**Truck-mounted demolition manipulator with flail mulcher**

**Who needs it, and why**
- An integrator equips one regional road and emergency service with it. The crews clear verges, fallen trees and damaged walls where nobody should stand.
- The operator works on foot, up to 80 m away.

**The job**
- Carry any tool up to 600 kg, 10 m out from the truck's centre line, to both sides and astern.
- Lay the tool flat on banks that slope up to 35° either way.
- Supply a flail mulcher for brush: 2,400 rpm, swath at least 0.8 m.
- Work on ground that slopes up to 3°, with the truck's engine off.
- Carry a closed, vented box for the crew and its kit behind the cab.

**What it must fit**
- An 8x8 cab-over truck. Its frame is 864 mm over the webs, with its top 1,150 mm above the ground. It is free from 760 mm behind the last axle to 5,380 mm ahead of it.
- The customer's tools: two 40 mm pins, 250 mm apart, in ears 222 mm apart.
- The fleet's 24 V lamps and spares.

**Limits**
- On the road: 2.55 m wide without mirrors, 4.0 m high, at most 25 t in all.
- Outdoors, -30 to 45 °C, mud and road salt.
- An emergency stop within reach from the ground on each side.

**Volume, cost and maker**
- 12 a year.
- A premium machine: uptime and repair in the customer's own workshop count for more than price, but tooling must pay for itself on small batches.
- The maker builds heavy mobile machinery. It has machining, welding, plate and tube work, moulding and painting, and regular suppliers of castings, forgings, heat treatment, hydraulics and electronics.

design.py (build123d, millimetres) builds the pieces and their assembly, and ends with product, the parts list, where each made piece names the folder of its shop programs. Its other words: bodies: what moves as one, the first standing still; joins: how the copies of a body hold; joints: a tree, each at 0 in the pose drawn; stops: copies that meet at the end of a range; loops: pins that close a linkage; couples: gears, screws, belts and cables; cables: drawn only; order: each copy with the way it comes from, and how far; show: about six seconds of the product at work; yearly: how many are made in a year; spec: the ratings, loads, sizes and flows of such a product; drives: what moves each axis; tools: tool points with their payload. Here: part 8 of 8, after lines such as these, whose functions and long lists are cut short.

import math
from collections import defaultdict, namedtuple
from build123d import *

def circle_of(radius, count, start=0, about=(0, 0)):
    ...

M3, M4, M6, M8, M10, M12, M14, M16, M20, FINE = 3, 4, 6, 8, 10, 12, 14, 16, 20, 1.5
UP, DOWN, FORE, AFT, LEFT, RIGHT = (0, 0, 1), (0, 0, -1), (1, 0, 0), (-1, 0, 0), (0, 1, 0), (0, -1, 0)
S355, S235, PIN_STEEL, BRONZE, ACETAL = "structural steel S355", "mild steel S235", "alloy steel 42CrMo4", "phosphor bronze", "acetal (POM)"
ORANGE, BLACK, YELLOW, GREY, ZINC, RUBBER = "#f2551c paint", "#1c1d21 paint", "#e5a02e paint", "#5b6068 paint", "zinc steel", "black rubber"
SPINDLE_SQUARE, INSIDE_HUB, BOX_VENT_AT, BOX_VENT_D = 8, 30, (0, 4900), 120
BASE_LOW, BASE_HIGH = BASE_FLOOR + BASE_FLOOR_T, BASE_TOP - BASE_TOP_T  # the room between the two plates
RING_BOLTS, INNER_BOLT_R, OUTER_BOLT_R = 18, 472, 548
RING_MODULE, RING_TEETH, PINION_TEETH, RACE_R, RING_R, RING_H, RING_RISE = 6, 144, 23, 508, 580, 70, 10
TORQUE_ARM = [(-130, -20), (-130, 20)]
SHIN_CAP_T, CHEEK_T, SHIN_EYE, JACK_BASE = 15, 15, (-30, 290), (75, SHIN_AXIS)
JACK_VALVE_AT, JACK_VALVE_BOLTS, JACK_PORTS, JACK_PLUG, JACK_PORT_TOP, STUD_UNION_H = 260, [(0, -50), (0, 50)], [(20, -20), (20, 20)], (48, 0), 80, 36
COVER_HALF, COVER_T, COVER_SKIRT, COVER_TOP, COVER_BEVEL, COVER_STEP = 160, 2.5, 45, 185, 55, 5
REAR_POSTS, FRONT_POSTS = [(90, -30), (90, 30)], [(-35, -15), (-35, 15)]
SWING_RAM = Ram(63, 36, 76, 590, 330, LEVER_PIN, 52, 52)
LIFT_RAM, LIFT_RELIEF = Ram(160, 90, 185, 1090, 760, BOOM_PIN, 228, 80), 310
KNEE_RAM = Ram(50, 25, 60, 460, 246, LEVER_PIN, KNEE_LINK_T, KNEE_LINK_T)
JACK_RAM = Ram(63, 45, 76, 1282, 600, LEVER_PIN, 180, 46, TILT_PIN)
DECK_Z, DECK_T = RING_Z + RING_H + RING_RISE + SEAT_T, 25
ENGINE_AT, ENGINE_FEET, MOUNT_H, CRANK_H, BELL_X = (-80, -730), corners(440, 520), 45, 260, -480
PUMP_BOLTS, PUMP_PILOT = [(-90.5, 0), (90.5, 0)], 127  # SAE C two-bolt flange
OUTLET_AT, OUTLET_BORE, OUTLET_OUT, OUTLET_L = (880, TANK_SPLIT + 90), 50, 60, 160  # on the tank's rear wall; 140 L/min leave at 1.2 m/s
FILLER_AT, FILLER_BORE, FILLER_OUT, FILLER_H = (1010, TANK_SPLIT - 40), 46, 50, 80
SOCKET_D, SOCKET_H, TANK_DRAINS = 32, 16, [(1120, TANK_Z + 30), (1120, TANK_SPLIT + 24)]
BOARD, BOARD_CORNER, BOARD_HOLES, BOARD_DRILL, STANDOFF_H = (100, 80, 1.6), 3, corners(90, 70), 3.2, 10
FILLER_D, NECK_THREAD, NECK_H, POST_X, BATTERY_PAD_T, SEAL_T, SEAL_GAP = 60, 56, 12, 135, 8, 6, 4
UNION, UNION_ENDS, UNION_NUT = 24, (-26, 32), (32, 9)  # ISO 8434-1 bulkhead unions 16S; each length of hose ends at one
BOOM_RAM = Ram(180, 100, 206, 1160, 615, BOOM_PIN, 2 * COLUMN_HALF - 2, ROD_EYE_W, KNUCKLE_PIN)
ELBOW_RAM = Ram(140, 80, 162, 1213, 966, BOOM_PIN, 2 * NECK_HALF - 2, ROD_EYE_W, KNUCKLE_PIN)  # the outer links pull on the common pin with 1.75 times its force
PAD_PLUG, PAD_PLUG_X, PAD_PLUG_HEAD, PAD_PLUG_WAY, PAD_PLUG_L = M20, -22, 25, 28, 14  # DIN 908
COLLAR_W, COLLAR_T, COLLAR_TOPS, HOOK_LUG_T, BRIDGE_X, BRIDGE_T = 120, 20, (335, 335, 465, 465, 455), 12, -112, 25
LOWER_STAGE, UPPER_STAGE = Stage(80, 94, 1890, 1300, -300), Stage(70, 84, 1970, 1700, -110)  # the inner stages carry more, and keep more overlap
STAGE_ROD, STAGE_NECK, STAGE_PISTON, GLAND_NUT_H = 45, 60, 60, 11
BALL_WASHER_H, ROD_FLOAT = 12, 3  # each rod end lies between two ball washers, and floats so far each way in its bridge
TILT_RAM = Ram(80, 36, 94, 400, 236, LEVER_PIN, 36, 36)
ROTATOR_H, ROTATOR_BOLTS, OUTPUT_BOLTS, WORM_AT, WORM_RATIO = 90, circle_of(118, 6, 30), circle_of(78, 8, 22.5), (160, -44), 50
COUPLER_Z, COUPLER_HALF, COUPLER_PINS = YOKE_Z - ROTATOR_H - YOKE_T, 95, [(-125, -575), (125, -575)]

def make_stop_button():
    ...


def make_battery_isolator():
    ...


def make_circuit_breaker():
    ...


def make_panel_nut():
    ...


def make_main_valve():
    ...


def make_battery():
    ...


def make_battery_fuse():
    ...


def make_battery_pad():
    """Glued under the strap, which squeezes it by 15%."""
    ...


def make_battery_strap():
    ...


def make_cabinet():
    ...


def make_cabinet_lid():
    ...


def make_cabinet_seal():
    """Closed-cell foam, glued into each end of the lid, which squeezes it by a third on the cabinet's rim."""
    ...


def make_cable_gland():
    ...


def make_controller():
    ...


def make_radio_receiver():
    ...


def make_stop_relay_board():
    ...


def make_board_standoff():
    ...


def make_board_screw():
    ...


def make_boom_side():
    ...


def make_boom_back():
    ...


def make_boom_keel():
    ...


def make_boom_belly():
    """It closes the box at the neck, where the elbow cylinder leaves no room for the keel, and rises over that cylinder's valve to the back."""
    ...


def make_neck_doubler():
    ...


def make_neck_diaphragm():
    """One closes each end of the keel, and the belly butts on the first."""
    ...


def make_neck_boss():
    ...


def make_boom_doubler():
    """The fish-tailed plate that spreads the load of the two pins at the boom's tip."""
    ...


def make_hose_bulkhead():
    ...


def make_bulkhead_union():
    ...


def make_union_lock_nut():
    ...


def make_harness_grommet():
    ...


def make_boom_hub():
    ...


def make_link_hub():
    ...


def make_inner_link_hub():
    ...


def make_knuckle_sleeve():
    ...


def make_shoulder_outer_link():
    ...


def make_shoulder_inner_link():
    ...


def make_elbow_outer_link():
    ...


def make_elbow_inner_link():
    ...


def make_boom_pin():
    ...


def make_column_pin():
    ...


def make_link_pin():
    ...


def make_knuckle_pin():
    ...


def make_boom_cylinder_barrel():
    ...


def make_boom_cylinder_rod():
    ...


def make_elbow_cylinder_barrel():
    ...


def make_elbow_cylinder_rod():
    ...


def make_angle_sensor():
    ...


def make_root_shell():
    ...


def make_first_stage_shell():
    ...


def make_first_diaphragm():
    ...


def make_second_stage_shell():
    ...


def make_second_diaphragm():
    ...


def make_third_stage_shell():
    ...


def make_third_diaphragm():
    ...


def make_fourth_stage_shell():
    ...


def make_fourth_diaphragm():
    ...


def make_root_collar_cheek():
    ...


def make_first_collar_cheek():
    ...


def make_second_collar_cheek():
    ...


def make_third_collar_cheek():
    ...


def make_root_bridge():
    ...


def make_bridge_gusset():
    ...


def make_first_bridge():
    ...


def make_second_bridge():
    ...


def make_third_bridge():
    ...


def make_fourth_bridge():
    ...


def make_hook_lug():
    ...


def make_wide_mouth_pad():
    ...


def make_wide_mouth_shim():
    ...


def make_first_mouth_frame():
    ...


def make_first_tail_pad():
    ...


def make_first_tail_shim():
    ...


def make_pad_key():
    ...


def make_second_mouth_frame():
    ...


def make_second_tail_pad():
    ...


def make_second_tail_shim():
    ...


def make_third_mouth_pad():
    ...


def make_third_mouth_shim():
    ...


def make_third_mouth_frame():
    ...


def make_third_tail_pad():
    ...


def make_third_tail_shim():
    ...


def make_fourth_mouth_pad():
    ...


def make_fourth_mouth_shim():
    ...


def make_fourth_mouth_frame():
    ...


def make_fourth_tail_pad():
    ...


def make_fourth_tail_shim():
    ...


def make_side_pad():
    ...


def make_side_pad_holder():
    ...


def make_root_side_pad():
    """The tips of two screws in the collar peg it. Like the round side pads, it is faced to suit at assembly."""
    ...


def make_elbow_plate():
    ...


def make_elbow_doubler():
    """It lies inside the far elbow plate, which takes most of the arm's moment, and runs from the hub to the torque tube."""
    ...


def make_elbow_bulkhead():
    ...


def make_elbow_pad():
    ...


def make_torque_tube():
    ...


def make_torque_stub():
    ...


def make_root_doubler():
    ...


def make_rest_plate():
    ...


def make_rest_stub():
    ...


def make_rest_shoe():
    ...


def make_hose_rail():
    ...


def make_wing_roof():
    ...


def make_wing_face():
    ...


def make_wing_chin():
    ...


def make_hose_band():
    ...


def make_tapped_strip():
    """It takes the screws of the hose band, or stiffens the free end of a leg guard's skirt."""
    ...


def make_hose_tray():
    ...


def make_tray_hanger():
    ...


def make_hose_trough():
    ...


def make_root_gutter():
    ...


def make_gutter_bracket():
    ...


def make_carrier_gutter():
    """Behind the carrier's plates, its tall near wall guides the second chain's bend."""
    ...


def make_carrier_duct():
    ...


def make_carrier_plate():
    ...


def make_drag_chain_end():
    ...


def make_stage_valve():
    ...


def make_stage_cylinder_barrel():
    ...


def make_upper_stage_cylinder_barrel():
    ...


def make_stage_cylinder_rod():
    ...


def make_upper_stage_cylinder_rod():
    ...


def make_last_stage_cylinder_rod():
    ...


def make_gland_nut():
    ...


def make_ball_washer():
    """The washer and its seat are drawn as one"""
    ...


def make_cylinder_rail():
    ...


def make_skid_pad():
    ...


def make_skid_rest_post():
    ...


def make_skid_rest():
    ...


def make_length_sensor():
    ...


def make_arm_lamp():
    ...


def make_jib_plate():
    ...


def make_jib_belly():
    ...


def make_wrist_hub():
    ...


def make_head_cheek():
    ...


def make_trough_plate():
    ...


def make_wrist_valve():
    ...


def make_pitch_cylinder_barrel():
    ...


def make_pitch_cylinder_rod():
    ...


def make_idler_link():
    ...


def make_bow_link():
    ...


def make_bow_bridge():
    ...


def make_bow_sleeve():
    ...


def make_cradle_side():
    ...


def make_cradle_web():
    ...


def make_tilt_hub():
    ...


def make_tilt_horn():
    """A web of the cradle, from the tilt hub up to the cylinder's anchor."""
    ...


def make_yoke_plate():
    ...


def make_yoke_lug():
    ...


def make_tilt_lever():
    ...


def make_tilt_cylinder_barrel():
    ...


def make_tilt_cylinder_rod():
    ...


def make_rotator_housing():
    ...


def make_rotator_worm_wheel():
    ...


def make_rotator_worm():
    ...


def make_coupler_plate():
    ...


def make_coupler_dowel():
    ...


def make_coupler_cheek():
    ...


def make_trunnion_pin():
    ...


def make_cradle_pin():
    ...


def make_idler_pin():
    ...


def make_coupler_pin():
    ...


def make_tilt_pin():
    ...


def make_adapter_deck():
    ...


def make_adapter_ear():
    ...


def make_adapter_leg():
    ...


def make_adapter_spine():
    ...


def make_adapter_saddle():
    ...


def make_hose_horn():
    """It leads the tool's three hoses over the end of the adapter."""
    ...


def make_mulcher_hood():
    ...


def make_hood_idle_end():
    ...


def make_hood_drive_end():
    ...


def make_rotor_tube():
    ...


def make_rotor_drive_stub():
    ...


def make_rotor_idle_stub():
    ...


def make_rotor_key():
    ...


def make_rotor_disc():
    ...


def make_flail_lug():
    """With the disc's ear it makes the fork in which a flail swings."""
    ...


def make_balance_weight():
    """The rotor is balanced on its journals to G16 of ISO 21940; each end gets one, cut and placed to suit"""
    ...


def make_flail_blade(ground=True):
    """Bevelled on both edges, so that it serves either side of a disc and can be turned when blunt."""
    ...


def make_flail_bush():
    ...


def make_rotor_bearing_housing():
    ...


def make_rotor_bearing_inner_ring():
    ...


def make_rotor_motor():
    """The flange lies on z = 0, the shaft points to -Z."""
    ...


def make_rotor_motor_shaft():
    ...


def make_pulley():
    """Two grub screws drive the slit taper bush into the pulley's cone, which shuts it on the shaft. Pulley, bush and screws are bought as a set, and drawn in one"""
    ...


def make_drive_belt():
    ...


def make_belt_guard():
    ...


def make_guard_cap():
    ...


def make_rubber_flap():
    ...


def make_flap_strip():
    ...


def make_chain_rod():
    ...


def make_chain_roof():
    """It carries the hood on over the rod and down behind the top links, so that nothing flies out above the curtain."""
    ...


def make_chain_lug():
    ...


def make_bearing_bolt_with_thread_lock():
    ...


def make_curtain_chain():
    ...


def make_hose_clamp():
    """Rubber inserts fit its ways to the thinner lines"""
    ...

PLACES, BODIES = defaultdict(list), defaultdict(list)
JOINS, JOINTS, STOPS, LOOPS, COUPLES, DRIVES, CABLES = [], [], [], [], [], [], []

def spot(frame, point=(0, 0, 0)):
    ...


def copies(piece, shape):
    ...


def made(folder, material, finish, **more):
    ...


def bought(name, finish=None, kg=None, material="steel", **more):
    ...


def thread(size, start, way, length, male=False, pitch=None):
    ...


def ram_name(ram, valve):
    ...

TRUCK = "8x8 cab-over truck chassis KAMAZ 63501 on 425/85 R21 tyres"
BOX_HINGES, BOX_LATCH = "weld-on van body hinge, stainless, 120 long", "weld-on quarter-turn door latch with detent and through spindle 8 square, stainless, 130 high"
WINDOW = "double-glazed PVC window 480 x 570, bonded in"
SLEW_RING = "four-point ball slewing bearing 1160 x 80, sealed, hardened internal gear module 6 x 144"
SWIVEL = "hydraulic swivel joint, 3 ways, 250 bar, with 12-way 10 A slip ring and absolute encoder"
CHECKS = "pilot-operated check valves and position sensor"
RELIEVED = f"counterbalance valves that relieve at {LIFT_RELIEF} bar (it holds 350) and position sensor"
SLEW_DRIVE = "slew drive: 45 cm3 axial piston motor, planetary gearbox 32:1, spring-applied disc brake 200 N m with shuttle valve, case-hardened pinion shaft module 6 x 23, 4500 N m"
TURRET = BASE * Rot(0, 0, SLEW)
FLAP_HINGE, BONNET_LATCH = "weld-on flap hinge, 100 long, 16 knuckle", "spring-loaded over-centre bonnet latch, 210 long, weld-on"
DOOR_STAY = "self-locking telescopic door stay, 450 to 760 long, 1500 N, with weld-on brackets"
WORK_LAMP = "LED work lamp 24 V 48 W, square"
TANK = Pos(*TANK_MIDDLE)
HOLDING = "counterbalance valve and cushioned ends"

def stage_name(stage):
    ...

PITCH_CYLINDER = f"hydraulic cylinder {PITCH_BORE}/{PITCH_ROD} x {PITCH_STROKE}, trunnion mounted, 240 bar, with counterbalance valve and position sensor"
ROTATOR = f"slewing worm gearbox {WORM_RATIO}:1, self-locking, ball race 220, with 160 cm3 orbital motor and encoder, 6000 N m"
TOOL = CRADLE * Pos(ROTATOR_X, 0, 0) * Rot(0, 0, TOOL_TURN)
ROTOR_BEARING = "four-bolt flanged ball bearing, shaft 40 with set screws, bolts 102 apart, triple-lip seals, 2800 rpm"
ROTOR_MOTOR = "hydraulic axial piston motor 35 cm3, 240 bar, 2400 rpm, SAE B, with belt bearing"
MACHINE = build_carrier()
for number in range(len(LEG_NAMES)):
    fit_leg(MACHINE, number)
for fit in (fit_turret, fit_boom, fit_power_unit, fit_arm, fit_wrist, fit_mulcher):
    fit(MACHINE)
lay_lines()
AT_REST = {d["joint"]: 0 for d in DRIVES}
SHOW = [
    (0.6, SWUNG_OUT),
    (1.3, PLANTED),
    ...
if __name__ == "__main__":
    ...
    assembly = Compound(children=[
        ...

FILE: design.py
        *copies("Stop button", make_stop_button()),  # Stop button
        *copies("Battery isolator", make_battery_isolator()),  # Battery isolator
        *copies("Circuit breaker", make_circuit_breaker()),  # Circuit breaker
        *copies("Panel nut", make_panel_nut()),  # Panel nut
        *copies("Main valve", make_main_valve()),  # Main valve
        *copies("Battery", make_battery()),  # Battery
        *copies("Battery fuse", make_battery_fuse()),  # Battery fuse
        *copies("Battery pad", make_battery_pad()),  # Battery pad
        *copies("Battery strap", make_battery_strap()),  # Battery strap
        *copies("Cabinet", make_cabinet()),  # Cabinet
        *copies("Cabinet lid", make_cabinet_lid()),  # Cabinet lid
        *copies("Cabinet seal", make_cabinet_seal()),  # Cabinet seal
        *copies("Cable gland", make_cable_gland()),  # Cable gland
        *copies("Controller", make_controller()),  # Controller
        *copies("Radio receiver", make_radio_receiver()),  # Radio receiver
        *copies("Stop relay board", make_stop_relay_board()),  # Stop relay board
        *copies("Board standoff", make_board_standoff()),  # Board standoff
        *copies("Board screw", make_board_screw()),  # Board screw
        *copies("Boom side", make_boom_side()),  # Boom side
        *copies("Boom back", make_boom_back()),  # Boom back
        *copies("Boom keel", make_boom_keel()),  # Boom keel
        *copies("Boom belly", make_boom_belly()),  # Boom belly
        *copies("Neck doubler", make_neck_doubler()),  # Neck doubler
        *copies("Neck diaphragm", make_neck_diaphragm()),  # Neck diaphragm
        *copies("Neck boss", make_neck_boss()),  # Neck boss
        *copies("Boom doubler", make_boom_doubler()),  # Boom doubler
        *copies("Hose bulkhead", make_hose_bulkhead()),  # Hose bulkhead
        *copies("Bulkhead union", make_bulkhead_union()),  # Bulkhead union
        *copies("Union lock nut", make_union_lock_nut()),  # Union lock nut
        *copies("Harness grommet", make_harness_grommet()),  # Harness grommet
        *copies("Boom hub", make_boom_hub()),  # Boom hub
        *copies("Link hub", make_link_hub()),  # Link hub
        *copies("Inner link hub", make_inner_link_hub()),  # Inner link hub
        *copies("Knuckle sleeve", make_knuckle_sleeve()),  # Knuckle sleeve
        *copies("Shoulder outer link", make_shoulder_outer_link()),  # Shoulder outer link
        *copies("Shoulder inner link", make_shoulder_inner_link()),  # Shoulder inner link
        *copies("Elbow outer link", make_elbow_outer_link()),  # Elbow outer link
        *copies("Elbow inner link", make_elbow_inner_link()),  # Elbow inner link
        *copies("Boom pin", make_boom_pin()),  # Boom pin
        *copies("Column pin", make_column_pin()),  # Column pin
        *copies("Link pin", make_link_pin()),  # Link pin
        *copies("Knuckle pin", make_knuckle_pin()),  # Knuckle pin
        *copies("Boom cylinder barrel", make_boom_cylinder_barrel()),  # Boom cylinder barrel
        *copies("Boom cylinder rod", make_boom_cylinder_rod()),  # Boom cylinder rod
        *copies("Elbow cylinder barrel", make_elbow_cylinder_barrel()),  # Elbow cylinder barrel
        *copies("Elbow cylinder rod", make_elbow_cylinder_rod()),  # Elbow cylinder rod
        *copies("Angle sensor", make_angle_sensor()),  # Angle sensor
        *copies("Root shell", make_root_shell()),  # Root shell
        *copies("First stage shell", make_first_stage_shell()),  # First stage shell
        *copies("First diaphragm", make_first_diaphragm()),  # First diaphragm
        *copies("Second stage shell", make_second_stage_shell()),  # Second stage shell
        *copies("Second diaphragm", make_second_diaphragm()),  # Second diaphragm
        *copies("Third stage shell", make_third_stage_shell()),  # Third stage shell
        *copies("Third diaphragm", make_third_diaphragm()),  # Third diaphragm
        *copies("Fourth stage shell", make_fourth_stage_shell()),  # Fourth stage shell
        *copies("Fourth diaphragm", make_fourth_diaphragm()),  # Fourth diaphragm
        *copies("Root collar cheek", make_root_collar_cheek()),  # Root collar cheek
        *copies("First collar cheek", make_first_collar_cheek()),  # First collar cheek
        *copies("Second collar cheek", make_second_collar_cheek()),  # Second collar cheek
        *copies("Third collar cheek", make_third_collar_cheek()),  # Third collar cheek
        *copies("Root bridge", make_root_bridge()),  # Root bridge
        *copies("Bridge gusset", make_bridge_gusset()),  # Bridge gusset
        *copies("First bridge", make_first_bridge()),  # First bridge
        *copies("Second bridge", make_second_bridge()),  # Second bridge
        *copies("Third bridge", make_third_bridge()),  # Third bridge
        *copies("Fourth bridge", make_fourth_bridge()),  # Fourth bridge
        *copies("Hook lug", make_hook_lug()),  # Hook lug
        *copies("Wide mouth pad", make_wide_mouth_pad()),  # Wide mouth pad
        *copies("Wide mouth shim", make_wide_mouth_shim()),  # Wide mouth shim
        *copies("First mouth frame", make_first_mouth_frame()),  # First mouth frame
        *copies("First tail pad", make_first_tail_pad()),  # First tail pad
        *copies("First tail shim", make_first_tail_shim()),  # First tail shim
        *copies("Pad key", make_pad_key()),  # Pad key
        *copies("Second mouth frame", make_second_mouth_frame()),  # Second mouth frame
        *copies("Second tail pad", make_second_tail_pad()),  # Second tail pad
        *copies("Second tail shim", make_second_tail_shim()),  # Second tail shim
        *copies("Third mouth pad", make_third_mouth_pad()),  # Third mouth pad
        *copies("Third mouth shim", make_third_mouth_shim()),  # Third mouth shim
        *copies("Third mouth frame", make_third_mouth_frame()),  # Third mouth frame
        *copies("Third tail pad", make_third_tail_pad()),  # Third tail pad
        *copies("Third tail shim", make_third_tail_shim()),  # Third tail shim
        *copies("Fourth mouth pad", make_fourth_mouth_pad()),  # Fourth mouth pad
        *copies("Fourth mouth shim", make_fourth_mouth_shim()),  # Fourth mouth shim
        *copies("Fourth mouth frame", make_fourth_mouth_frame()),  # Fourth mouth frame
        *copies("Fourth tail pad", make_fourth_tail_pad()),  # Fourth tail pad
        *copies("Fourth tail shim", make_fourth_tail_shim()),  # Fourth tail shim
        *copies("Side pad", make_side_pad()),  # Side pad
        *copies("Side pad holder", make_side_pad_holder()),  # Side pad holder
        *copies("Root side pad", make_root_side_pad()),  # Root side pad
        *copies("Elbow plate", make_elbow_plate()),  # Elbow plate
        *copies("Elbow doubler", make_elbow_doubler()),  # Elbow doubler
        *copies("Elbow bulkhead", make_elbow_bulkhead()),  # Elbow bulkhead
        *copies("Elbow pad", make_elbow_pad()),  # Elbow pad
        *copies("Torque tube", make_torque_tube()),  # Torque tube
        *copies("Torque stub", make_torque_stub()),  # Torque stub
        *copies("Root doubler", make_root_doubler()),  # Root doubler
        *copies("Rest plate", make_rest_plate()),  # Rest plate
        *copies("Rest stub", make_rest_stub()),  # Rest stub
        *copies("Rest shoe", make_rest_shoe()),  # Rest shoe
        *copies("Hose rail", make_hose_rail()),  # Hose rail
        *copies("Wing roof", make_wing_roof()),  # Wing roof
        *copies("Wing face", make_wing_face()),  # Wing face
        *copies("Wing chin", make_wing_chin()),  # Wing chin
        *copies("Hose band", make_hose_band()),  # Hose band
        *copies("Tapped strip", make_tapped_strip()),  # Tapped strip
        *copies("Hose tray", make_hose_tray()),  # Hose tray
        *copies("Tray hanger", make_tray_hanger()),  # Tray hanger
        *copies("Hose trough", make_hose_trough()),  # Hose trough
        *copies("Root gutter", make_root_gutter()),  # Root gutter
        *copies("Gutter bracket", make_gutter_bracket()),  # Gutter bracket
        *copies("Carrier gutter", make_carrier_gutter()),  # Carrier gutter
        *copies("Carrier duct", make_carrier_duct()),  # Carrier duct
        *copies("Carrier plate", make_carrier_plate()),  # Carrier plate
        *copies("Drag chain end", make_drag_chain_end()),  # Drag chain end
        *copies("Stage valve", make_stage_valve()),  # Stage valve
        *copies("Stage cylinder barrel", make_stage_cylinder_barrel()),  # Stage cylinder barrel
        *copies("Upper stage cylinder barrel", make_upper_stage_cylinder_barrel()),  # Upper stage cylinder barrel
        *copies("Stage cylinder rod", make_stage_cylinder_rod()),  # Stage cylinder rod
        *copies("Upper stage cylinder rod", make_upper_stage_cylinder_rod()),  # Upper stage cylinder rod
        *copies("Last stage cylinder rod", make_last_stage_cylinder_rod()),  # Last stage cylinder rod
        *copies("Gland nut", make_gland_nut()),  # Gland nut
        *copies("Ball washer", make_ball_washer()),  # Ball washer
        *copies("Cylinder rail", make_cylinder_rail()),  # Cylinder rail
        *copies("Skid pad", make_skid_pad()),  # Skid pad
        *copies("Skid rest post", make_skid_rest_post()),  # Skid rest post
        *copies("Skid rest", make_skid_rest()),  # Skid rest
        *copies("Length sensor", make_length_sensor()),  # Length sensor
        *copies("Arm lamp", make_arm_lamp()),  # Arm lamp
        *copies("Jib plate", make_jib_plate()),  # Jib plate
        *copies("Jib belly", make_jib_belly()),  # Jib belly
        *copies("Wrist hub", make_wrist_hub()),  # Wrist hub
        *copies("Head cheek", make_head_cheek()),  # Head cheek
        *copies("Trough plate", make_trough_plate()),  # Trough plate
        *copies("Wrist valve", make_wrist_valve()),  # Wrist valve
        *copies("Pitch cylinder barrel", make_pitch_cylinder_barrel()),  # Pitch cylinder barrel
        *copies("Pitch cylinder rod", make_pitch_cylinder_rod()),  # Pitch cylinder rod
        *copies("Idler link", make_idler_link()),  # Idler link
        *copies("Bow link", make_bow_link()),  # Bow link
        *copies("Bow bridge", make_bow_bridge()),  # Bow bridge
        *copies("Bow sleeve", make_bow_sleeve()),  # Bow sleeve
        *copies("Cradle side", make_cradle_side()),  # Cradle side
        *copies("Cradle web", make_cradle_web()),  # Cradle web
        *copies("Tilt hub", make_tilt_hub()),  # Tilt hub
        *copies("Tilt horn", make_tilt_horn()),  # Tilt horn
        *copies("Yoke plate", make_yoke_plate()),  # Yoke plate
        *copies("Yoke lug", make_yoke_lug()),  # Yoke lug
        *copies("Tilt lever", make_tilt_lever()),  # Tilt lever
        *copies("Tilt cylinder barrel", make_tilt_cylinder_barrel()),  # Tilt cylinder barrel
        *copies("Tilt cylinder rod", make_tilt_cylinder_rod()),  # Tilt cylinder rod
        *copies("Rotator housing", make_rotator_housing()),  # Rotator housing
        *copies("Rotator worm wheel", make_rotator_worm_wheel()),  # Rotator worm wheel
        *copies("Rotator worm", make_rotator_worm()),  # Rotator worm
        *copies("Coupler plate", make_coupler_plate()),  # Coupler plate
        *copies("Coupler dowel", make_coupler_dowel()),  # Coupler dowel
        *copies("Coupler cheek", make_coupler_cheek()),  # Coupler cheek
        *copies("Trunnion pin", make_trunnion_pin()),  # Trunnion pin
        *copies("Cradle pin", make_cradle_pin()),  # Cradle pin
        *copies("Idler pin", make_idler_pin()),  # Idler pin
        *copies("Coupler pin", make_coupler_pin()),  # Coupler pin
        *copies("Tilt pin", make_tilt_pin()),  # Tilt pin
        *copies("Adapter deck", make_adapter_deck()),  # Adapter deck
        *copies("Adapter ear", make_adapter_ear()),  # Adapter ear
        *copies("Adapter leg", make_adapter_leg()),  # Adapter leg
        *copies("Adapter spine", make_adapter_spine()),  # Adapter spine
        *copies("Adapter saddle", make_adapter_saddle()),  # Adapter saddle
        *copies("Hose horn", make_hose_horn()),  # Hose horn
        *copies("Mulcher hood", make_mulcher_hood()),  # Mulcher hood
        *copies("Hood idle end", make_hood_idle_end()),  # Hood idle end
        *copies("Hood drive end", make_hood_drive_end()),  # Hood drive end
        *copies("Rotor tube", make_rotor_tube()),  # Rotor tube
        *copies("Rotor drive stub", make_rotor_drive_stub()),  # Rotor drive stub
        *copies("Rotor idle stub", make_rotor_idle_stub()),  # Rotor idle stub
        *copies("Rotor key", make_rotor_key()),  # Rotor key
        *copies("Rotor disc", make_rotor_disc()),  # Rotor disc
        *copies("Flail lug", make_flail_lug()),  # Flail lug
        *copies("Balance weight", make_balance_weight()),  # Balance weight
        *copies("Flail blade", make_flail_blade()),  # Flail blade
        *copies("Flail bush", make_flail_bush()),  # Flail bush
        *copies("Rotor bearing housing", make_rotor_bearing_housing()),  # Rotor bearing housing
        *copies("Rotor bearing inner ring", make_rotor_bearing_inner_ring()),  # Rotor bearing inner ring
        *copies("Rotor motor", make_rotor_motor()),  # Rotor motor
        *copies("Rotor motor shaft", make_rotor_motor_shaft()),  # Rotor motor shaft
        *copies("Pulley", make_pulley()),  # Pulley
        *copies("Drive belt", make_drive_belt()),  # Drive belt
        *copies("Belt guard", make_belt_guard()),  # Belt guard
        *copies("Guard cap", make_guard_cap()),  # Guard cap
        *copies("Rubber flap", make_rubber_flap()),  # Rubber flap
        *copies("Flap strip", make_flap_strip()),  # Flap strip
        *copies("Chain rod", make_chain_rod()),  # Chain rod
        *copies("Chain roof", make_chain_roof()),  # Chain roof
        *copies("Chain lug", make_chain_lug()),  # Chain lug
        *copies("Bearing bolt with thread lock", make_bearing_bolt_with_thread_lock()),  # Bearing bolt with thread lock
        *copies("Curtain chain", make_curtain_chain()),  # Curtain chain
        *copies("Hose clamp", make_hose_clamp()),  # Hose clamp
    ])

product = {
    "name": "Truck-mounted demolition robot (hydraulic manipulator) with flail mulcher",
    "yearly": 12,
    "pieces": {
        "Boom bush": made("boom_bush", BRONZE, "bronze"),
        "Knuckle bush": made("knuckle_bush", BRONZE, "bronze"),
        "Tilt bush": made("tilt_bush", BRONZE, "bronze"),
        "Wrist bush": made("wrist_bush", BRONZE, "bronze"),
        "Pin boss": made("pin_boss", S355, ORANGE),
        "Pin lock ring": made("pin_lock_ring", S355, ORANGE),
        "Knuckle lock ring": made("knuckle_lock_ring", S355, ORANGE),
        "Knuckle boss": made("knuckle_boss", S355, ORANGE),
        "Grease nipple": bought("grease nipple M10x1, DIN 71412 A, straight", ZINC, 0.006, threads=[thread(M10, (0, 0, 0), DOWN, 5.5, male=True, pitch=1)]),
        "Button screw M8x16 with thread lock": bought("ISO7380 M8x16"),
        "Button screw M8x30": bought("ISO7380 M8x30"),
        "Button screw M8x12": bought("ISO7380 M8x12"),
        "Circlip 30": bought("shaft circlip DIN 471 30 x 1.5, groove 28.6 x 1.6", ZINC, 0.003, "spring steel"),
        "Circlip 40": bought("shaft circlip DIN 471 40 x 1.75, groove 37.5 x 1.85", ZINC, 0.006, "spring steel"),
        "Circlip 50": bought("shaft circlip DIN 471 50 x 2, groove 47 x 2.15", ZINC, 0.01, "spring steel"),
        "Circlip 70": bought("shaft circlip DIN 471 70 x 2.5, groove 67 x 2.65", ZINC, 0.022, "spring steel"),
        "Circlip 90": bought("shaft circlip DIN 471 90 x 3, groove 86.5 x 3.15", ZINC, 0.044, "spring steel"),
        "Bolt M4x8": bought("ISO4017 M4x8"),
        "Bolt M6x16": bought("ISO4017 M6x16"),
        "Bolt M8x20": bought("ISO4017 M8x20"),
        "Bolt M12x25": bought("ISO4017 M12x25"),
        "Bolt M12x40": bought("ISO4017 M12x40"),
        "Bolt M12x50": bought("ISO4017 M12x50"),
        "Bolt M16x45 with thread lock": bought("ISO4017 M16x45"),
        "Washer M16": bought("ISO7089 M16"),
        "Washer M20": bought("ISO7089 M20"),
        "Nut M16 with thread lock": bought("ISO4032 M16"),
        "Nut M20": bought("ISO4032 M20"),
        "Jam nut M20": bought("ISO4035 M20"),
        "Lock nut M8": bought("ISO7040 M8"),
        "Lock nut M10": bought("ISO7040 M10"),
        "Lock nut M12": bought("ISO7040 M12"),
        "Truck chassis": bought(TRUCK, "#17181b paint", 8280),
        "Truck cab": bought(TRUCK, ORANGE, 850),
        "Cab glazing": bought(TRUCK, "#28363a plastic", 50, "glass"),
        "Truck fuel tank": bought(TRUCK, "#4b5058 paint", 130),
        "Truck tyre": bought(TRUCK, "#2b2a2a rubber", 178, "rubber NR"),
        "Tail lamp": bought(TRUCK, "#b3161b plastic", 1, "PC"),
        "Reversing lamp": bought(TRUCK, "#e4e2d4 plastic", 0.5, "PC"),
        "Subframe rail": made("subframe_rail", S355, ORANGE),
        "Subframe cross tube": made("subframe_cross_tube", S355, ORANGE),
        "Box bearer": made("box_bearer", S355, BLACK),
        "Box bearer cap": made("box_bearer_cap", S235, BLACK),
        "Shear plate": made("shear_plate", S355, ORANGE),
        "Frame shim": made("frame_shim", S235, ZINC),
        "Frame tie": made("frame_tie", S355, BLACK),
        "Wear plate": made("wear_plate", S355, ORANGE),
        "Shear block": made("shear_block", S355, ORANGE),
        "Tie block": made("tie_block", S355, ORANGE),
        "Stop station": bought("emergency stop station, red 40 mm mushroom head on a yellow ground, 2 NC, 24 V 6 A, IP67", "red plastic", 0.18, "PC"),
        "Box floor": made("box_floor", S235, ORANGE),
        "Box end panel": made("box_end_panel", S235, ORANGE),
        "Box side panel": made("box_side_panel", S235, ORANGE),
        "Box corner post": made("box_corner_post", S235, ORANGE),
        "Box side trim": made("box_side_trim", S235, ORANGE),
        "Box seam strip": made("box_seam_strip", S235, ORANGE),
        "Box end trim": made("box_end_trim", S235, ORANGE),
        "Box gable trim": made("box_gable_trim", S235, ORANGE),
        "Box roof": made("box_roof", S235, ORANGE),
        "Box door": made("box_door", S235, ORANGE),
        "Box door frame": made("box_door_frame", S235, "#8d9096 paint"),
        "Box door hinge": bought(BOX_HINGES, "stainless steel", 0.2, "stainless steel 304"),
        "Box hinge strap": bought(BOX_HINGES, "stainless steel", 0.15, "stainless steel 304"),
        "Box door latch": bought(BOX_LATCH, "stainless steel", 0.3, "stainless steel 304"),
        "Box latch handle": bought(BOX_LATCH, "stainless steel", 0.17, "stainless steel 304", threads=[thread(M4, (0, 0, -INSIDE_HUB), UP, 10)]),
        "Box inside handle": bought("inside lever handle for a spindle 8 square, stainless, 130 long", "stainless steel", 0.25, "stainless steel 304"),
        "Box latch keeper": bought("weld-on latch keeper, stainless, 60 high", "stainless steel", 0.1, "stainless steel 304"),
        "Roof vent": bought("mushroom roof ventilator for a 120 hole, bonded on", "white plastic", 0.25, "ASA"),
        "Window frame": bought(WINDOW, "white plastic", 4, "PVC"),
        "Window pane": bought(WINDOW, "#7f9496 plastic", 3, "glass"),
        "Base floor": made("base_floor", S355, ORANGE),
        "Base top": made("base_top", S355, ORANGE),
        "Base ring seat": made("base_ring_seat", S355, ORANGE),
        "Base wall": made("base_wall", S355, ORANGE),
        "Tie sleeve": made("tie_sleeve", S355, ORANGE),
        "Outrigger web": made("outrigger_web", S355, ORANGE),
        "Outrigger sole": made("outrigger_sole", S355, ORANGE),
        "Outrigger strap": made("outrigger_strap", S355, ORANGE),
        "Swing hub": made("swing_hub", S355, ORANGE),
        "Anchor lug": made("anchor_lug", S355, ORANGE),
        "Tail side": made("tail_side", S355, ORANGE),
        "Tail pan": made("tail_pan", S355, ORANGE),
        "Tail lid": made("tail_lid", S235, ORANGE),
        "Boom rest": made("boom_rest", S355, ORANGE),
        "Leg valve": bought("8-section solenoid valve bank, 24 V, 40 L/min, 250 bar", GREY, 24),
        "Slew ring inner": bought(SLEW_RING, "blackened steel", 105),
        "Slew ring outer": bought(SLEW_RING, "blackened steel", 125, threads=[thread(M20, (*p, RING_H + RING_RISE), DOWN, 45) for p in circle_of(OUTER_BOLT_R, RING_BOLTS)]),
        "Ring bolt M20x110": bought("ISO4017 M20x110"),
        "Swivel body": bought(SWIVEL, GREY, 28, "cast iron"),
        "Swivel spindle": bought(SWIVEL, "bright steel", 30, threads=[thread(M12, (*p, DECK_Z - BASE_LOW), DOWN, 20) for p in TORQUE_ARM]),
        "Tie rod": bought("ROD M20x560", "blackened steel"),
        "Bracket side": made("bracket_side", S355, ORANGE),
        "Bracket ledge": made("bracket_ledge", S355, ORANGE),
        "Bracket web": made("bracket_web", S355, ORANGE),
        "Swing plate": made("swing_plate", S355, ORANGE),
        "Swing lever": made("swing_lever", S355, ORANGE),
        "Thigh half": made("thigh_half", S355, ORANGE),
        "Knee plate": made("knee_plate", S355, ORANGE),
        "Knee stop": made("knee_stop", S355, ORANGE),
        "Leg hub": made("leg_hub", S355, ORANGE),
        "Ear boss": made("ear_boss", S355, ORANGE),
        "Rocker stud": made("rocker_stud", S355, ORANGE),
        "Cylinder stud": made("cylinder_stud", S355, ORANGE),
        "Knee rocker": made("knee_rocker", S355, BLACK),
        "Spacer sleeve": made("spacer_sleeve", S355, BLACK),
        "Knee link": made("knee_link", S355, BLACK),
        "Shin tube": made("shin_tube", S355, ORANGE),
        "Shin cheek": made("shin_cheek", S355, ORANGE),
        "Shin packer": made("shin_packer", S355, ORANGE),
        "Shin cap": made("shin_cap", S355, ORANGE),
        "Shin mouth": made("shin_mouth", S355, ORANGE),
        "Shin head sleeve": made("shin_head_sleeve", S355, ORANGE),
        "Mouth doubler": made("mouth_doubler", S355, ORANGE),
        "Jack liner": made("jack_liner", ACETAL, "black plastic"),
        "Jack liner shim": made("jack_liner_shim", S235, ZINC),
        "Liner retainer": made("liner_retainer", S355, BLACK),
        "Jack tube": made("jack_tube", S355, ORANGE),
        "Jack guide": made("jack_guide", S355, ORANGE),
        "Jack pad key": made("jack_pad_key", S355, ORANGE),
        "Jack pad": made("jack_pad", ACETAL, "black plastic"),
        "Jack pad shim": made("jack_pad_shim", S235, ZINC),
        "Jack lug": made("jack_lug", S355, ORANGE),
        "Foot boss": made("foot_boss", S355, ORANGE),
        "Foot plate": made("foot_plate", S355, BLACK),
        "Foot rib": made("foot_rib", S355, BLACK),
        "Rear leg cover": made("rear_leg_cover", S235, ORANGE),
        "Front leg cover": made("front_leg_cover", S235, ORANGE),
        "Leg pin": made("leg_pin", PIN_STEEL, ZINC),
        "Clevis pin": made("clevis_pin", PIN_STEEL, ZINC),
        "Rocker pin": made("rocker_pin", PIN_STEEL, ZINC),
        "Shin head pin": made("shin_head_pin", PIN_STEEL, ORANGE),
        "Jack pin": made("jack_pin", PIN_STEEL, ZINC),
        "Foot pin": made("foot_pin", PIN_STEEL, ZINC),
        "Swing cylinder barrel": bought(ram_name(SWING_RAM, CHECKS), BLACK, 8),
        "Swing cylinder rod": bought(ram_name(SWING_RAM, CHECKS), "chrome", 5),
        "Lift cylinder barrel": bought(ram_name(LIFT_RAM, RELIEVED), BLACK, 92, threads=[thread(M8, (x, y, COVER_TOP - COVER_T), DOWN, 18) for x, y in REAR_POSTS]),
        "Lift cylinder rod": bought(ram_name(LIFT_RAM, RELIEVED), "blackened steel", 62, threads=[thread(M8, (x, y, COVER_TOP + COVER_STEP - COVER_T), DOWN, 18) for x, y in FRONT_POSTS]),
        "Knee cylinder barrel": bought(ram_name(KNEE_RAM, CHECKS), BLACK, 4),
        "Knee cylinder rod": bought(ram_name(KNEE_RAM, CHECKS), "chrome", 2),
        "Jack cylinder barrel": bought(ram_name(JACK_RAM, "port block and position sensor"), BLACK, 19, threads=[thread(M16, (x - JACK_BASE[0], y, JACK_PORT_TOP), DOWN, 14, pitch=FINE) for x, y in JACK_PORTS]),
        "Jack cylinder rod": bought(ram_name(JACK_RAM, "port block and position sensor"), "chrome", 15),
        "Jack valve": bought("dual pilot-operated check valve G3/8, 350 bar", ZINC, 1.8),
        "Stud union": bought("long stud coupling ISO 8434-1, 10L, M16x1.5, with nut", ZINC, 0.08, threads=[thread(M16, (0, 0, 0), DOWN, 12, male=True, pitch=FINE)]),
        "Deck": made("deck", S355, ORANGE),
        "Deck ring seat": made("deck_ring_seat", S355, ORANGE),
        "Deck plug": bought("rubber blanking plug for a 50 mm hole", RUBBER, 0.06, "rubber NBR"),
        "Column side": made("column_side", S355, ORANGE),
        "Column back": made("column_back", S355, ORANGE),
        "Column front": made("column_front", S355, ORANGE),
        "Column rib": made("column_rib", S355, ORANGE),
        "Column cross rib": made("column_cross_rib", S355, ORANGE),
        "Column lug": made("column_lug", S355, ORANGE),
        "Rest ledge": made("rest_ledge", S355, ORANGE),
        "Battery stop": made("battery_stop", S235, ORANGE),
        "Housing bearer": made("housing_bearer", S355, ORANGE),
        "Bearer cap": made("bearer_cap", S235, ORANGE),
        "Ring bolt M20x70": bought("ISO4017 M20x70"),
        "Slew gearbox": bought(SLEW_DRIVE, GREY, 68, "cast iron"),
        "Slew output shaft": bought(SLEW_DRIVE, "bright steel", 24, PIN_STEEL),
        "Housing floor": made("housing_floor", S235, ORANGE),
        "Housing sill": made("housing_sill", S235, ORANGE),
        "Housing bulkhead": made("housing_bulkhead", S235, ORANGE),
        "Housing jamb": made("housing_jamb", S235, ORANGE),
        "Port edging": bought("clip-on edge trim with steel core, for 4 mm sheet, 1530 long", RUBBER, 0.2, "rubber NBR"),
        "Console": made("console", S235, BLACK),
        "Housing skirt": made("housing_skirt", S235, ORANGE),
        "Housing front": made("housing_front", S235, ORANGE),
        "Housing seam strip": made("housing_seam_strip", S235, ORANGE),
        "Housing post": made("housing_post", S235, ORANGE),
        "Housing roof": made("housing_roof", S235, ORANGE),
        "Engine door": made("engine_door", S235, ORANGE),
        "Grille": made("grille", S235, ORANGE),
        "Door hinge": bought(FLAP_HINGE, ORANGE, 0.17),
        "Door hinge flap": bought(FLAP_HINGE, ORANGE, 0.15),
        "Door stay": bought(DOOR_STAY, ZINC, 0.4),
        "Door stay rod": bought(DOOR_STAY, ZINC, 0.4),
        "Stay wall bracket": bought(DOOR_STAY, ZINC, 0.15),
        "Stay door bracket": bought(DOOR_STAY, ZINC, 0.1),
        "Door handle": bought("weld-on bow handle, 200 long", BLACK, 0.3),
        "Bonnet latch": bought(BONNET_LATCH, ZINC, 0.15),
        "Bonnet latch lever": bought(BONNET_LATCH, ZINC, 0.15),
        "Bonnet catch": bought("weld-on catch for a bonnet latch", ZINC, 0.05),
        "Tank shell": made("tank_shell", S235, ORANGE),
        "Tank outlet shell": made("tank_outlet_shell", S235, ORANGE),
        "Suction valve": bought("suction ball valve DN50 with weld elbow and hose tail", ZINC, 3.5),
        "Tank foot": made("tank_foot", S235, ORANGE),
        "Tank leg": made("tank_leg", S355, ORANGE),
        "Tank divider": made("tank_divider", S235, ORANGE),
        "Tank lid": made("tank_lid", S235, ORANGE),
        "Tank hatch": made("tank_hatch", S235, ORANGE),
        "Hatch gasket": made("hatch_gasket", "rubber NBR", RUBBER),
        "Filler neck": bought("weld-on filler neck M56x2", ZINC, 0.1, threads=[thread(NECK_THREAD, (0, 0, 0), UP, NECK_H, pitch=2)]),
        "Fuel filler elbow": bought("weld-on filler elbow, neck M56x2", ZINC, 0.9, threads=[thread(NECK_THREAD, (0, FILLER_H, FILLER_OUT), RIGHT, NECK_H, pitch=2)]),
        "Tank socket": bought("weld-on socket M20x1.5, 32 x 16", ZINC, 0.06, threads=[thread(M20, (0, 0, 0), UP, SOCKET_H, pitch=FINE)]),
        "Screw plug with thread lock": bought("screw plug DIN 908 M20x1.5 with bonded seal", ZINC, 0.04, threads=[thread(PAD_PLUG, (0, 0, 0), DOWN, PAD_PLUG_L, male=True, pitch=FINE)]),
        "Filler cap": bought("filler cap M56x2 for fuel and oil, with 10 um breather", "black plastic", 0.12, "PA6-GF30", threads=[thread(NECK_THREAD, (0, 0, 0), DOWN, NECK_H - 1, male=True, pitch=2)]),
        "Oil filter": bought("tank-top return filter, 160 L/min, 10 um, with down-pipe, diffuser, and level, temperature and clogging switches", GREY, 4, "aluminium A380"),
        "Engine mount": bought("anti-vibration mount 75 x 45, two studs M12", RUBBER, 0.5, "steel", threads=[thread(M12, (0, 0, 0), DOWN, 12, male=True), thread(M12, (0, 0, MOUNT_H), UP, 28, male=True)]),

        "Diesel engine": bought("four-cylinder water-cooled diesel engine, 61 kW at 2200 rpm, SAE 4 housing with coupling, fan, air cleaner, 24 V starter and 55 A alternator", "#39506b paint", 370, "cast iron", threads=[thread(M16, (BELL_X, y, CRANK_H), FORE, 32) for y, _ in PUMP_BOLTS]),
        "Piston pump": bought("load-sensing axial piston pump 63 cm3, 140 L/min, 240 bar, SAE C, with 24 V enable valve", BLACK, 30, "cast iron"),
        "Cooler": bought("radiator and oil cooler, side by side, 75 kW, with fan cowl", "#2a2b2e paint", 42, "aluminium 3003-H14"),
        "Silencer": bought("exhaust silencer 130 x 540 with two clamp bands", "#2c2e33 paint", 7),
        "Work lamp": bought(WORK_LAMP, BLACK, 1.1, "aluminium A380"),
        "Work lamp lens": bought(WORK_LAMP, "#e8ecef plastic", 0.1, "PC"),
        "Beacon": bought("amber LED beacon 24 V 10 W, stud M8", "#ffb400 plastic", 0.4, "PC", threads=[thread(M8, (0, 0, 0), DOWN, 16, male=True)]),
        "Aerial": bought("whip aerial 433 MHz, stud M8", GREY, 0.1, threads=[thread(M8, (0, 0, 0), DOWN, 16, male=True)]),
        "Stop button": bought("mushroom emergency stop, 22 mm, sealed IP67, 2 NC, 24 V 6 A", "red plastic", 0.08, "PA6-GF30", threads=[thread(22, (0, 0, 0), DOWN, 16, male=True, pitch=1)]),
        "Battery isolator": bought("battery isolator and start switch, 22 mm, 24 V 250 A", "black plastic", 0.25, "PA6-GF30", threads=[thread(22, (0, 0, 0), DOWN, 16, male=True, pitch=1)]),
        "Circuit breaker": bought("sealed panel circuit breaker, 22 mm, 24 V 25 A", "black plastic", 0.06, "PA6-GF30", threads=[thread(22, (0, 0, 0), DOWN, 16, male=True, pitch=1)]),
        "Panel nut": bought("switch fixing nut M22x1", ZINC, 0.01, threads=[thread(22, (0, 0, 0), UP, 6, pitch=1)]),
        "Main valve": bought("8-section load-sensing proportional valve, 140 L/min, 250 bar, 24 V, with pressure sensors", GREY, 48),
        "Battery": bought("starter battery 12 V 100 Ah", "black plastic", 24, "PP"),
        "Battery fuse": bought("battery post clamp with terminal fuse 300 A, 58 V, in an insulating cover", "red plastic", 0.2, "PA6-GF30"),
        "Battery pad": made("battery_pad", "rubber NR", RUBBER),
        "Battery strap": made("battery_strap", S235, BLACK),
        "Cabinet": made("cabinet", S235, GREY),
        "Cabinet lid": made("cabinet_lid", S235, GREY),
        "Cabinet seal": made("cabinet_seal", "foam", "black foam"),
        "Cable gland": bought("brass cable gland M16 x 1.5, cable 5 to 9 mm, IP68, with O-ring", "bright steel", 0.025, "brass C360", threads=[thread(M16, (0, 0, 0), DOWN, 6, male=True, pitch=FINE)]),
        "Controller": bought("mobile machine controller with two-axis tilt sensor, 24 V, 2 CAN, 32 PWM outputs of 3 A, IP67", "black plastic", 1.0, "PA6-GF30"),
        "Radio receiver": bought("radio remote receiver 433 MHz, 100 m, CAN, two stop outputs, 24 V, outside aerial", "#d9a514 plastic", 0.7, "PA6-GF30"),
        "Stop relay board": made("stop_relay_board", "FR4", "green plastic"),
        "Board standoff": bought("brass standoff M3 x 10, male and female", "brass", 0.002, "brass C360", threads=[thread(M3, (0, 0, 0), DOWN, 3.5, male=True), thread(M3, (0, 0, STANDOFF_H), DOWN, 7)]),
        "Board screw": bought("ISO7045 M3x6"),
        "Boom side": made("boom_side", S355, ORANGE),
        "Boom back": made("boom_back", S355, ORANGE),
        "Boom keel": made("boom_keel", S355, ORANGE),
        "Boom belly": made("boom_belly", S355, ORANGE),
        "Neck doubler": made("neck_doubler", S355, ORANGE),
        "Neck diaphragm": made("neck_diaphragm", S355, ORANGE),
        "Neck boss": made("neck_boss", S355, ORANGE),
        "Boom doubler": made("boom_doubler", S355, ORANGE),
        "Hose bulkhead": made("hose_bulkhead", S355, ORANGE),
        "Bulkhead union": bought("bulkhead union ISO 8434-1, 16S, M24x1.5, 400 bar", ZINC, 0.17, threads=[thread(UNION, (0, 0, 0), UP, UNION_ENDS[1], male=True, pitch=FINE)]),
        "Union lock nut": bought("bulkhead lock nut M24x1.5", ZINC, 0.03, threads=[thread(UNION, (0, 0, 0), UP, UNION_NUT[1], pitch=FINE)]),
        "Harness grommet": bought("split grommet for a 25 mm hole in 8 mm plate, cable 9 mm", RUBBER, 0.01, "rubber NBR"),
        "Boom hub": made("boom_hub", S355, ORANGE),
        "Link hub": made("link_hub", S355, ORANGE),
        "Inner link hub": made("inner_link_hub", S355, ORANGE),
        "Knuckle sleeve": made("knuckle_sleeve", S355, ORANGE),
        "Shoulder outer link": made("shoulder_outer_link", S355, ORANGE),
        "Shoulder inner link": made("shoulder_inner_link", S355, ORANGE),
        "Elbow outer link": made("elbow_outer_link", S355, ORANGE),
        "Elbow inner link": made("elbow_inner_link", S355, ORANGE),
        "Boom pin": made("boom_pin", PIN_STEEL, ZINC),
        "Column pin": made("column_pin", PIN_STEEL, ZINC),
        "Link pin": made("link_pin", PIN_STEEL, ORANGE),
        "Knuckle pin": made("knuckle_pin", PIN_STEEL, ORANGE),
        "Boom cylinder barrel": bought(ram_name(BOOM_RAM, HOLDING), BLACK, 118),
        "Boom cylinder rod": bought(ram_name(BOOM_RAM, HOLDING), "chrome", 84),
        "Elbow cylinder barrel": bought(ram_name(ELBOW_RAM, HOLDING), BLACK, 72),
        "Elbow cylinder rod": bought(ram_name(ELBOW_RAM, HOLDING), "chrome", 60),
        "Angle sensor": bought("absolute angle encoder (inclinometer), CAN, 24 V, IP69K", "black plastic", 0.3, "PA6-GF30"),
        "Root shell": made("root_shell", S355, ORANGE),
        "First stage shell": made("first_stage_shell", S355, BLACK),
        "First diaphragm": made("first_diaphragm", S355, BLACK),
        "Second stage shell": made("second_stage_shell", S355, BLACK),
        "Second diaphragm": made("second_diaphragm", S355, BLACK),
        "Third stage shell": made("third_stage_shell", S355, BLACK),
        "Third diaphragm": made("third_diaphragm", S355, BLACK),
        "Fourth stage shell": made("fourth_stage_shell", S355, BLACK),
        "Fourth diaphragm": made("fourth_diaphragm", S355, BLACK),
        "Root collar cheek": made("root_collar_cheek", S355, ORANGE),
        "First collar cheek": made("first_collar_cheek", S355, BLACK),
        "Second collar cheek": made("second_collar_cheek", S355, BLACK),
        "Third collar cheek": made("third_collar_cheek", S355, BLACK),
        "Root bridge": made("root_bridge", S355, ORANGE),
        "Bridge gusset": made("bridge_gusset", S355, ORANGE),
        "First bridge": made("first_bridge", S355, BLACK),
        "Second bridge": made("second_bridge", S355, BLACK),
        "Third bridge": made("third_bridge", S355, BLACK),
        "Fourth bridge": made("fourth_bridge", S355, BLACK),
        "Hook lug": made("hook_lug", S355, BLACK),
        "Wide mouth pad": made("wide_mouth_pad", ACETAL, "black plastic"),
        "Wide mouth shim": made("wide_mouth_shim", S235, ZINC),
        "First mouth frame": made("first_mouth_frame", S355, BLACK),
        "First tail pad": made("first_tail_pad", ACETAL, "black plastic"),
        "First tail shim": made("first_tail_shim", S235, ZINC),
        "Pad key": made("pad_key", S355, BLACK),
        "Second mouth frame": made("second_mouth_frame", S355, BLACK),
        "Second tail pad": made("second_tail_pad", ACETAL, "black plastic"),
        "Second tail shim": made("second_tail_shim", S235, ZINC),
        "Third mouth pad": made("third_mouth_pad", ACETAL, "black plastic"),
        "Third mouth shim": made("third_mouth_shim", S235, ZINC),
        "Third mouth frame": made("third_mouth_frame", S355, BLACK),
        "Third tail pad": made("third_tail_pad", ACETAL, "black plastic"),
        "Third tail shim": made("third_tail_shim", S235, ZINC),
        "Fourth mouth pad": made("fourth_mouth_pad", ACETAL, "black plastic"),
        "Fourth mouth shim": made("fourth_mouth_shim", S235, ZINC),
        "Fourth mouth frame": made("fourth_mouth_frame", S355, BLACK),
        "Fourth tail pad": made("fourth_tail_pad", ACETAL, "black plastic"),
        "Fourth tail shim": made("fourth_tail_shim", S235, ZINC),
        "Side pad": made("side_pad", ACETAL, "black plastic"),
        "Side pad holder": made("side_pad_holder", S355, ZINC),
        "Root side pad": made("root_side_pad", ACETAL, "black plastic"),
        "Elbow plate": made("elbow_plate", S355, ORANGE),
        "Elbow doubler": made("elbow_doubler", S355, ORANGE),
        "Elbow bulkhead": made("elbow_bulkhead", S355, ORANGE),
        "Elbow pad": made("elbow_pad", S355, ORANGE),
        "Torque tube": made("torque_tube", S355, ORANGE),
        "Torque stub": made("torque_stub", S355, ORANGE),
        "Root doubler": made("root_doubler", S355, ORANGE),
        "Rest plate": made("rest_plate", S355, ORANGE),
        "Rest stub": made("rest_stub", S355, ORANGE),
        "Rest shoe": made("rest_shoe", S355, ORANGE),
        "Hose rail": made("hose_rail", S355, ORANGE),
        "Wing roof": made("wing_roof", S355, ORANGE),
        "Wing face": made("wing_face", S355, ORANGE),
        "Wing chin": made("wing_chin", S355, ORANGE),
        "Hose band": made("hose_band", S235, ORANGE),
        "Tapped strip": made("tapped_strip", S355, ORANGE),
        "Hose tray": made("hose_tray", S235, ORANGE),
        "Tray hanger": made("tray_hanger", S355, ORANGE),
        "Hose trough": made("hose_trough", S235, ORANGE),
        "Root gutter": made("root_gutter", S235, ORANGE),
        "Gutter bracket": made("gutter_bracket", S355, ORANGE),
        "Carrier gutter": made("carrier_gutter", S235, ORANGE),
        "Carrier duct": made("carrier_duct", S235, ORANGE),
        "Carrier plate": made("carrier_plate", S355, BLACK),
        "Drag chain end": bought("weld-on end bracket of a steel drag chain 78 x 122 with shelf and dividers, bend radius 165 (chains 1950 and 2630 long)", ZINC, 1.6),
        "Stage valve": bought("2-section proportional valve with CAN driver, 80 L/min, 250 bar, 24 V", BLACK, 11),
        "Stage cylinder barrel": bought(stage_name(LOWER_STAGE), BLACK, 33, threads=[thread(STAGE_NECK, (BRIDGE_T - 3, 0, 0), FORE, 2 * GLAND_NUT_H + 7, male=True, pitch=2)]),
        "Upper stage cylinder barrel": bought(stage_name(UPPER_STAGE), BLACK, 36, threads=[thread(STAGE_NECK, (BRIDGE_T - 3, 0, 0), FORE, 2 * GLAND_NUT_H + 7, male=True, pitch=2)]),
        "Stage cylinder rod": bought(stage_name(LOWER_STAGE), "chrome", 18, threads=[thread(M20, (BRIDGE_T, 0, 0), FORE, BALL_WASHER_H + 35, male=True)]),
        "Upper stage cylinder rod": bought(stage_name(UPPER_STAGE), "chrome", 21, threads=[thread(M20, (BRIDGE_T, 0, 0), FORE, BALL_WASHER_H + 35, male=True)]),
        "Last stage cylinder rod": bought(stage_name(UPPER_STAGE), "chrome", 22, threads=[thread(M20, (BRIDGE_T, 0, 0), FORE, BALL_WASHER_H + 35, male=True)]),
        "Gland nut": bought("slotted gland nut M60x2, 80 x 11", ZINC, 0.17, threads=[thread(STAGE_NECK, (0, 0, 0), UP, GLAND_NUT_H, pitch=2)]),
        "Ball washer": bought("spherical washer with conical seat for slotted holes, DIN 6319 C and G, M20", "blackened steel", 0.11),
        "Cylinder rail": made("cylinder_rail", S355, ORANGE),
        "Skid pad": made("skid_pad", ACETAL, "black plastic"),
        "Skid rest post": made("skid_rest_post", S355, ORANGE),
        "Skid rest": made("skid_rest", ACETAL, "black plastic"),
        "Length sensor": bought("radar distance sensor 0.3 to 8 m, CAN, 24 V, IP67", "black plastic", 1.6, "PA6-GF30"),
        "Arm lamp": bought("LED work lamp 24 V 27 W, round, stud M8", BLACK, 0.7, "aluminium A380", threads=[thread(M8, (0, 0, 0), DOWN, 16, male=True)]),
        "Jib plate": made("jib_plate", S355, BLACK),
        "Jib belly": made("jib_belly", S355, BLACK),
        "Wrist hub": made("wrist_hub", S355, BLACK),
        "Head cheek": made("head_cheek", S355, BLACK),
        "Trough plate": made("trough_plate", S355, ORANGE),
        "Wrist valve": bought("4-section proportional valve with CAN driver, 60 L/min, 250 bar, 24 V", ORANGE, 18),
        "Pitch cylinder barrel": bought(PITCH_CYLINDER, ORANGE, 13),
        "Pitch cylinder rod": bought(PITCH_CYLINDER, "chrome", 11),
        "Idler link": made("idler_link", S355, BLACK),
        "Bow link": made("bow_link", S355, BLACK),
        "Bow bridge": made("bow_bridge", S355, BLACK),
        "Bow sleeve": made("bow_sleeve", S355, BLACK),
        "Cradle side": made("cradle_side", S355, BLACK),
        "Cradle web": made("cradle_web", S355, BLACK),
        "Tilt hub": made("tilt_hub", S355, BLACK),
        "Tilt horn": made("tilt_horn", S355, BLACK),
        "Yoke plate": made("yoke_plate", S355, BLACK),
        "Yoke lug": made("yoke_lug", S355, BLACK),
        "Tilt lever": made("tilt_lever", S355, BLACK),
        "Tilt cylinder barrel": bought(ram_name(TILT_RAM, CHECKS), BLACK, 8),
        "Tilt cylinder rod": bought(ram_name(TILT_RAM, CHECKS), "chrome", 3.5),
        "Rotator housing": bought(ROTATOR, BLACK, 30, "ductile iron", threads=[thread(M16, (*p, 0), DOWN, 28) for p in ROTATOR_BOLTS]),
        "Rotator worm wheel": bought(ROTATOR, "blackened steel", 16, threads=[thread(M16, (*p, -ROTATOR_H), UP, 28) for p in OUTPUT_BOLTS]),
        "Rotator worm": bought(ROTATOR, "bright steel", 3),
        "Coupler plate": made("coupler_plate", S355, BLACK),
        "Coupler dowel": bought("ISO2338 16x40"),
        "Coupler cheek": made("coupler_cheek", S355, BLACK),
        "Trunnion pin": made("trunnion_pin", PIN_STEEL, ZINC),
        "Cradle pin": made("cradle_pin", PIN_STEEL, ZINC),
        "Idler pin": made("idler_pin", PIN_STEEL, ZINC),
        "Coupler pin": made("coupler_pin", PIN_STEEL, ZINC),
        "Tilt pin": made("tilt_pin", PIN_STEEL, ZINC),
        "Adapter deck": made("adapter_deck", S355, BLACK),
        "Adapter ear": made("adapter_ear", S355, BLACK),
        "Adapter leg": made("adapter_leg", S355, BLACK),
        "Adapter spine": made("adapter_spine", S355, BLACK),
        "Adapter saddle": made("adapter_saddle", S355, BLACK),
        "Hose horn": made("hose_horn", S355, BLACK),
        "Mulcher hood": made("mulcher_hood", S355, YELLOW),
        "Hood idle end": made("hood_idle_end", S355, YELLOW),
        "Hood drive end": made("hood_drive_end", S355, YELLOW),
        "Rotor tube": made("rotor_tube", S355, BLACK),
        "Rotor drive stub": made("rotor_drive_stub", S355, BLACK),
        "Rotor idle stub": made("rotor_idle_stub", S355, BLACK),
        "Rotor key": bought("key 12 x 8 x 50, round ends", "bright steel", 0.036),
        "Rotor disc": made("rotor_disc", S355, BLACK),
        "Flail lug": made("flail_lug", S355, BLACK),
        "Balance weight": made("balance_weight", S235, BLACK),
        "Flail blade": made("flail_blade", "wear steel 450 HB", BLACK),
        "Flail bush": bought("hardened steel spacer bush 20 x 12.2 x 7, 58 HRC", "blackened steel", 0.011, "bearing steel 100Cr6"),
        "Rotor bearing housing": bought(ROTOR_BEARING, YELLOW, 1.6, "cast iron"),
        "Rotor bearing inner ring": bought(ROTOR_BEARING, "bright steel", 0.3, "bearing steel 100Cr6"),
        "Rotor motor": bought(ROTOR_MOTOR, BLACK, 15, "cast iron"),
        "Rotor motor shaft": bought(ROTOR_MOTOR, "bright steel", 4),
        "Pulley": bought("V-belt pulley SPA 112, 4 grooves, with taper bush 40", "blackened steel", 3.2, "cast iron"),
        "Drive belt": bought("banded wedge belt, 4 x XPA 957", RUBBER, 0.5, "rubber", flexible=True),
        "Belt guard": made("belt_guard", S235, YELLOW),
        "Guard cap": made("guard_cap", S235, YELLOW),
        "Rubber flap": made("rubber_flap", "rubber NR", RUBBER),
        "Flap strip": made("flap_strip", S235, BLACK),
        "Chain rod": bought("ROD M10x1040"),
        "Chain roof": made("chain_roof", S355, YELLOW),
        "Chain lug": made("chain_lug", S355, YELLOW),
        "Bearing bolt with thread lock": bought("ISO4017 M14x30"),
        "Curtain chain": bought("welded steel chain 7 x 28, cut to 5 links", ZINC, 0.14),
        "Hose clamp": bought("stacked twin hose clamp on a weld plate, 4 x 22, with inserts for 13 and 6", ZINC, 0.35),
    },
    "bodies": dict(BODIES),
    "joins": JOINS,
    "joints": JOINTS,
    "stops": STOPS,
    "loops": LOOPS,
    "couples": COUPLES,
    "drives": DRIVES,
    "tools": [{"on": "Coupler plate-1", "at": spot(TOOL, (0, 0, COUPLER_Z)), "payload_kg": 600}],
    # Rails, all 24 V from two 100 Ah batteries and the 55 A alternator, behind the 300 A fuse on the battery's post and the isolator:
    #   starter 250 A, on battery leads of 50 mm2; a strap earths the frame to the engine;
    #   the stop relay board, 18 A, behind the 25 A breaker, on 6 mm2 leads with a return of its own; it has a fuse for each of its two rails:
    #   LOGIC 6.2 A, fuse 10 A: three lamps 3.5 A, the engine's solenoid 1 A, sensors 1 A, the controller's logic 0.5 A and the receiver 0.2 A;
    #   VALVES 12 A, fuse 15 A, through both 16 A stop relays: twelve coils of 0.75 A at once on turret and arm, and four over the slip ring on the legs.
    # The receiver's two stop contacts, the console's stop button and, over the slip ring, both stop stations lie in series and hold the relays in;
    #   any one of them cuts every valve and the pump.
    # Controller: one harness each to the main valve (slew motor and its brake, shoulder, elbow, telescope 1, tool motor, feeds to arm and legs, one spare),
    #   the pump and the engine with its fan, the filter's switches, the work lamp and the beacon; one CAN lead to the two angle sensors,
    #   the length sensor, the first stage cylinder's sensor and the arm lamp; one CAN harness to the stage valve (telescope 2 and 3) and on to
    #   the wrist valve (pitch, tilt, rotator, telescope 4), each of which reads its cylinders' sensors and the rotator's encoder by a lead apiece.
    # Slip ring: the stop loop, and power and CAN to the slew encoder and the second controller in the base, which drives both leg valves and has a lead to each of the 16 leg cylinders.
    "cables": CABLES,
    "order": MACHINE.steps,
    "show": [{"move": AT_REST | move, "seconds": seconds} for seconds, move in SHOW],
    # The mass is an estimate: module 7100 kg, mulcher 300, subframe and crew box 1100, truck 10800.
    # Volts and watts are those of the alternator; the diesel's 61 kW go to the pump.
    # The flow is the tank's outlet; from there on the oil runs in hoses and bought units, at up to 240 bar.
    "spec": {"grams": 19_300_000, "volts": 24, "watts": 24 * 55, "use": "vehicle, outdoor", "celsius": [-30, 45], "rpm": 2400,
             "flows": [{"of": "oil", "bar": 0.1, "in": spot(TURRET * TANK, (0, 0, OUTLET_AT[1])), "out": spot(PLACES["Suction valve"][0], (0, 5 - OUTLET_L, OUTLET_OUT)), "bore": OUTLET_BORE - 5}]},
}
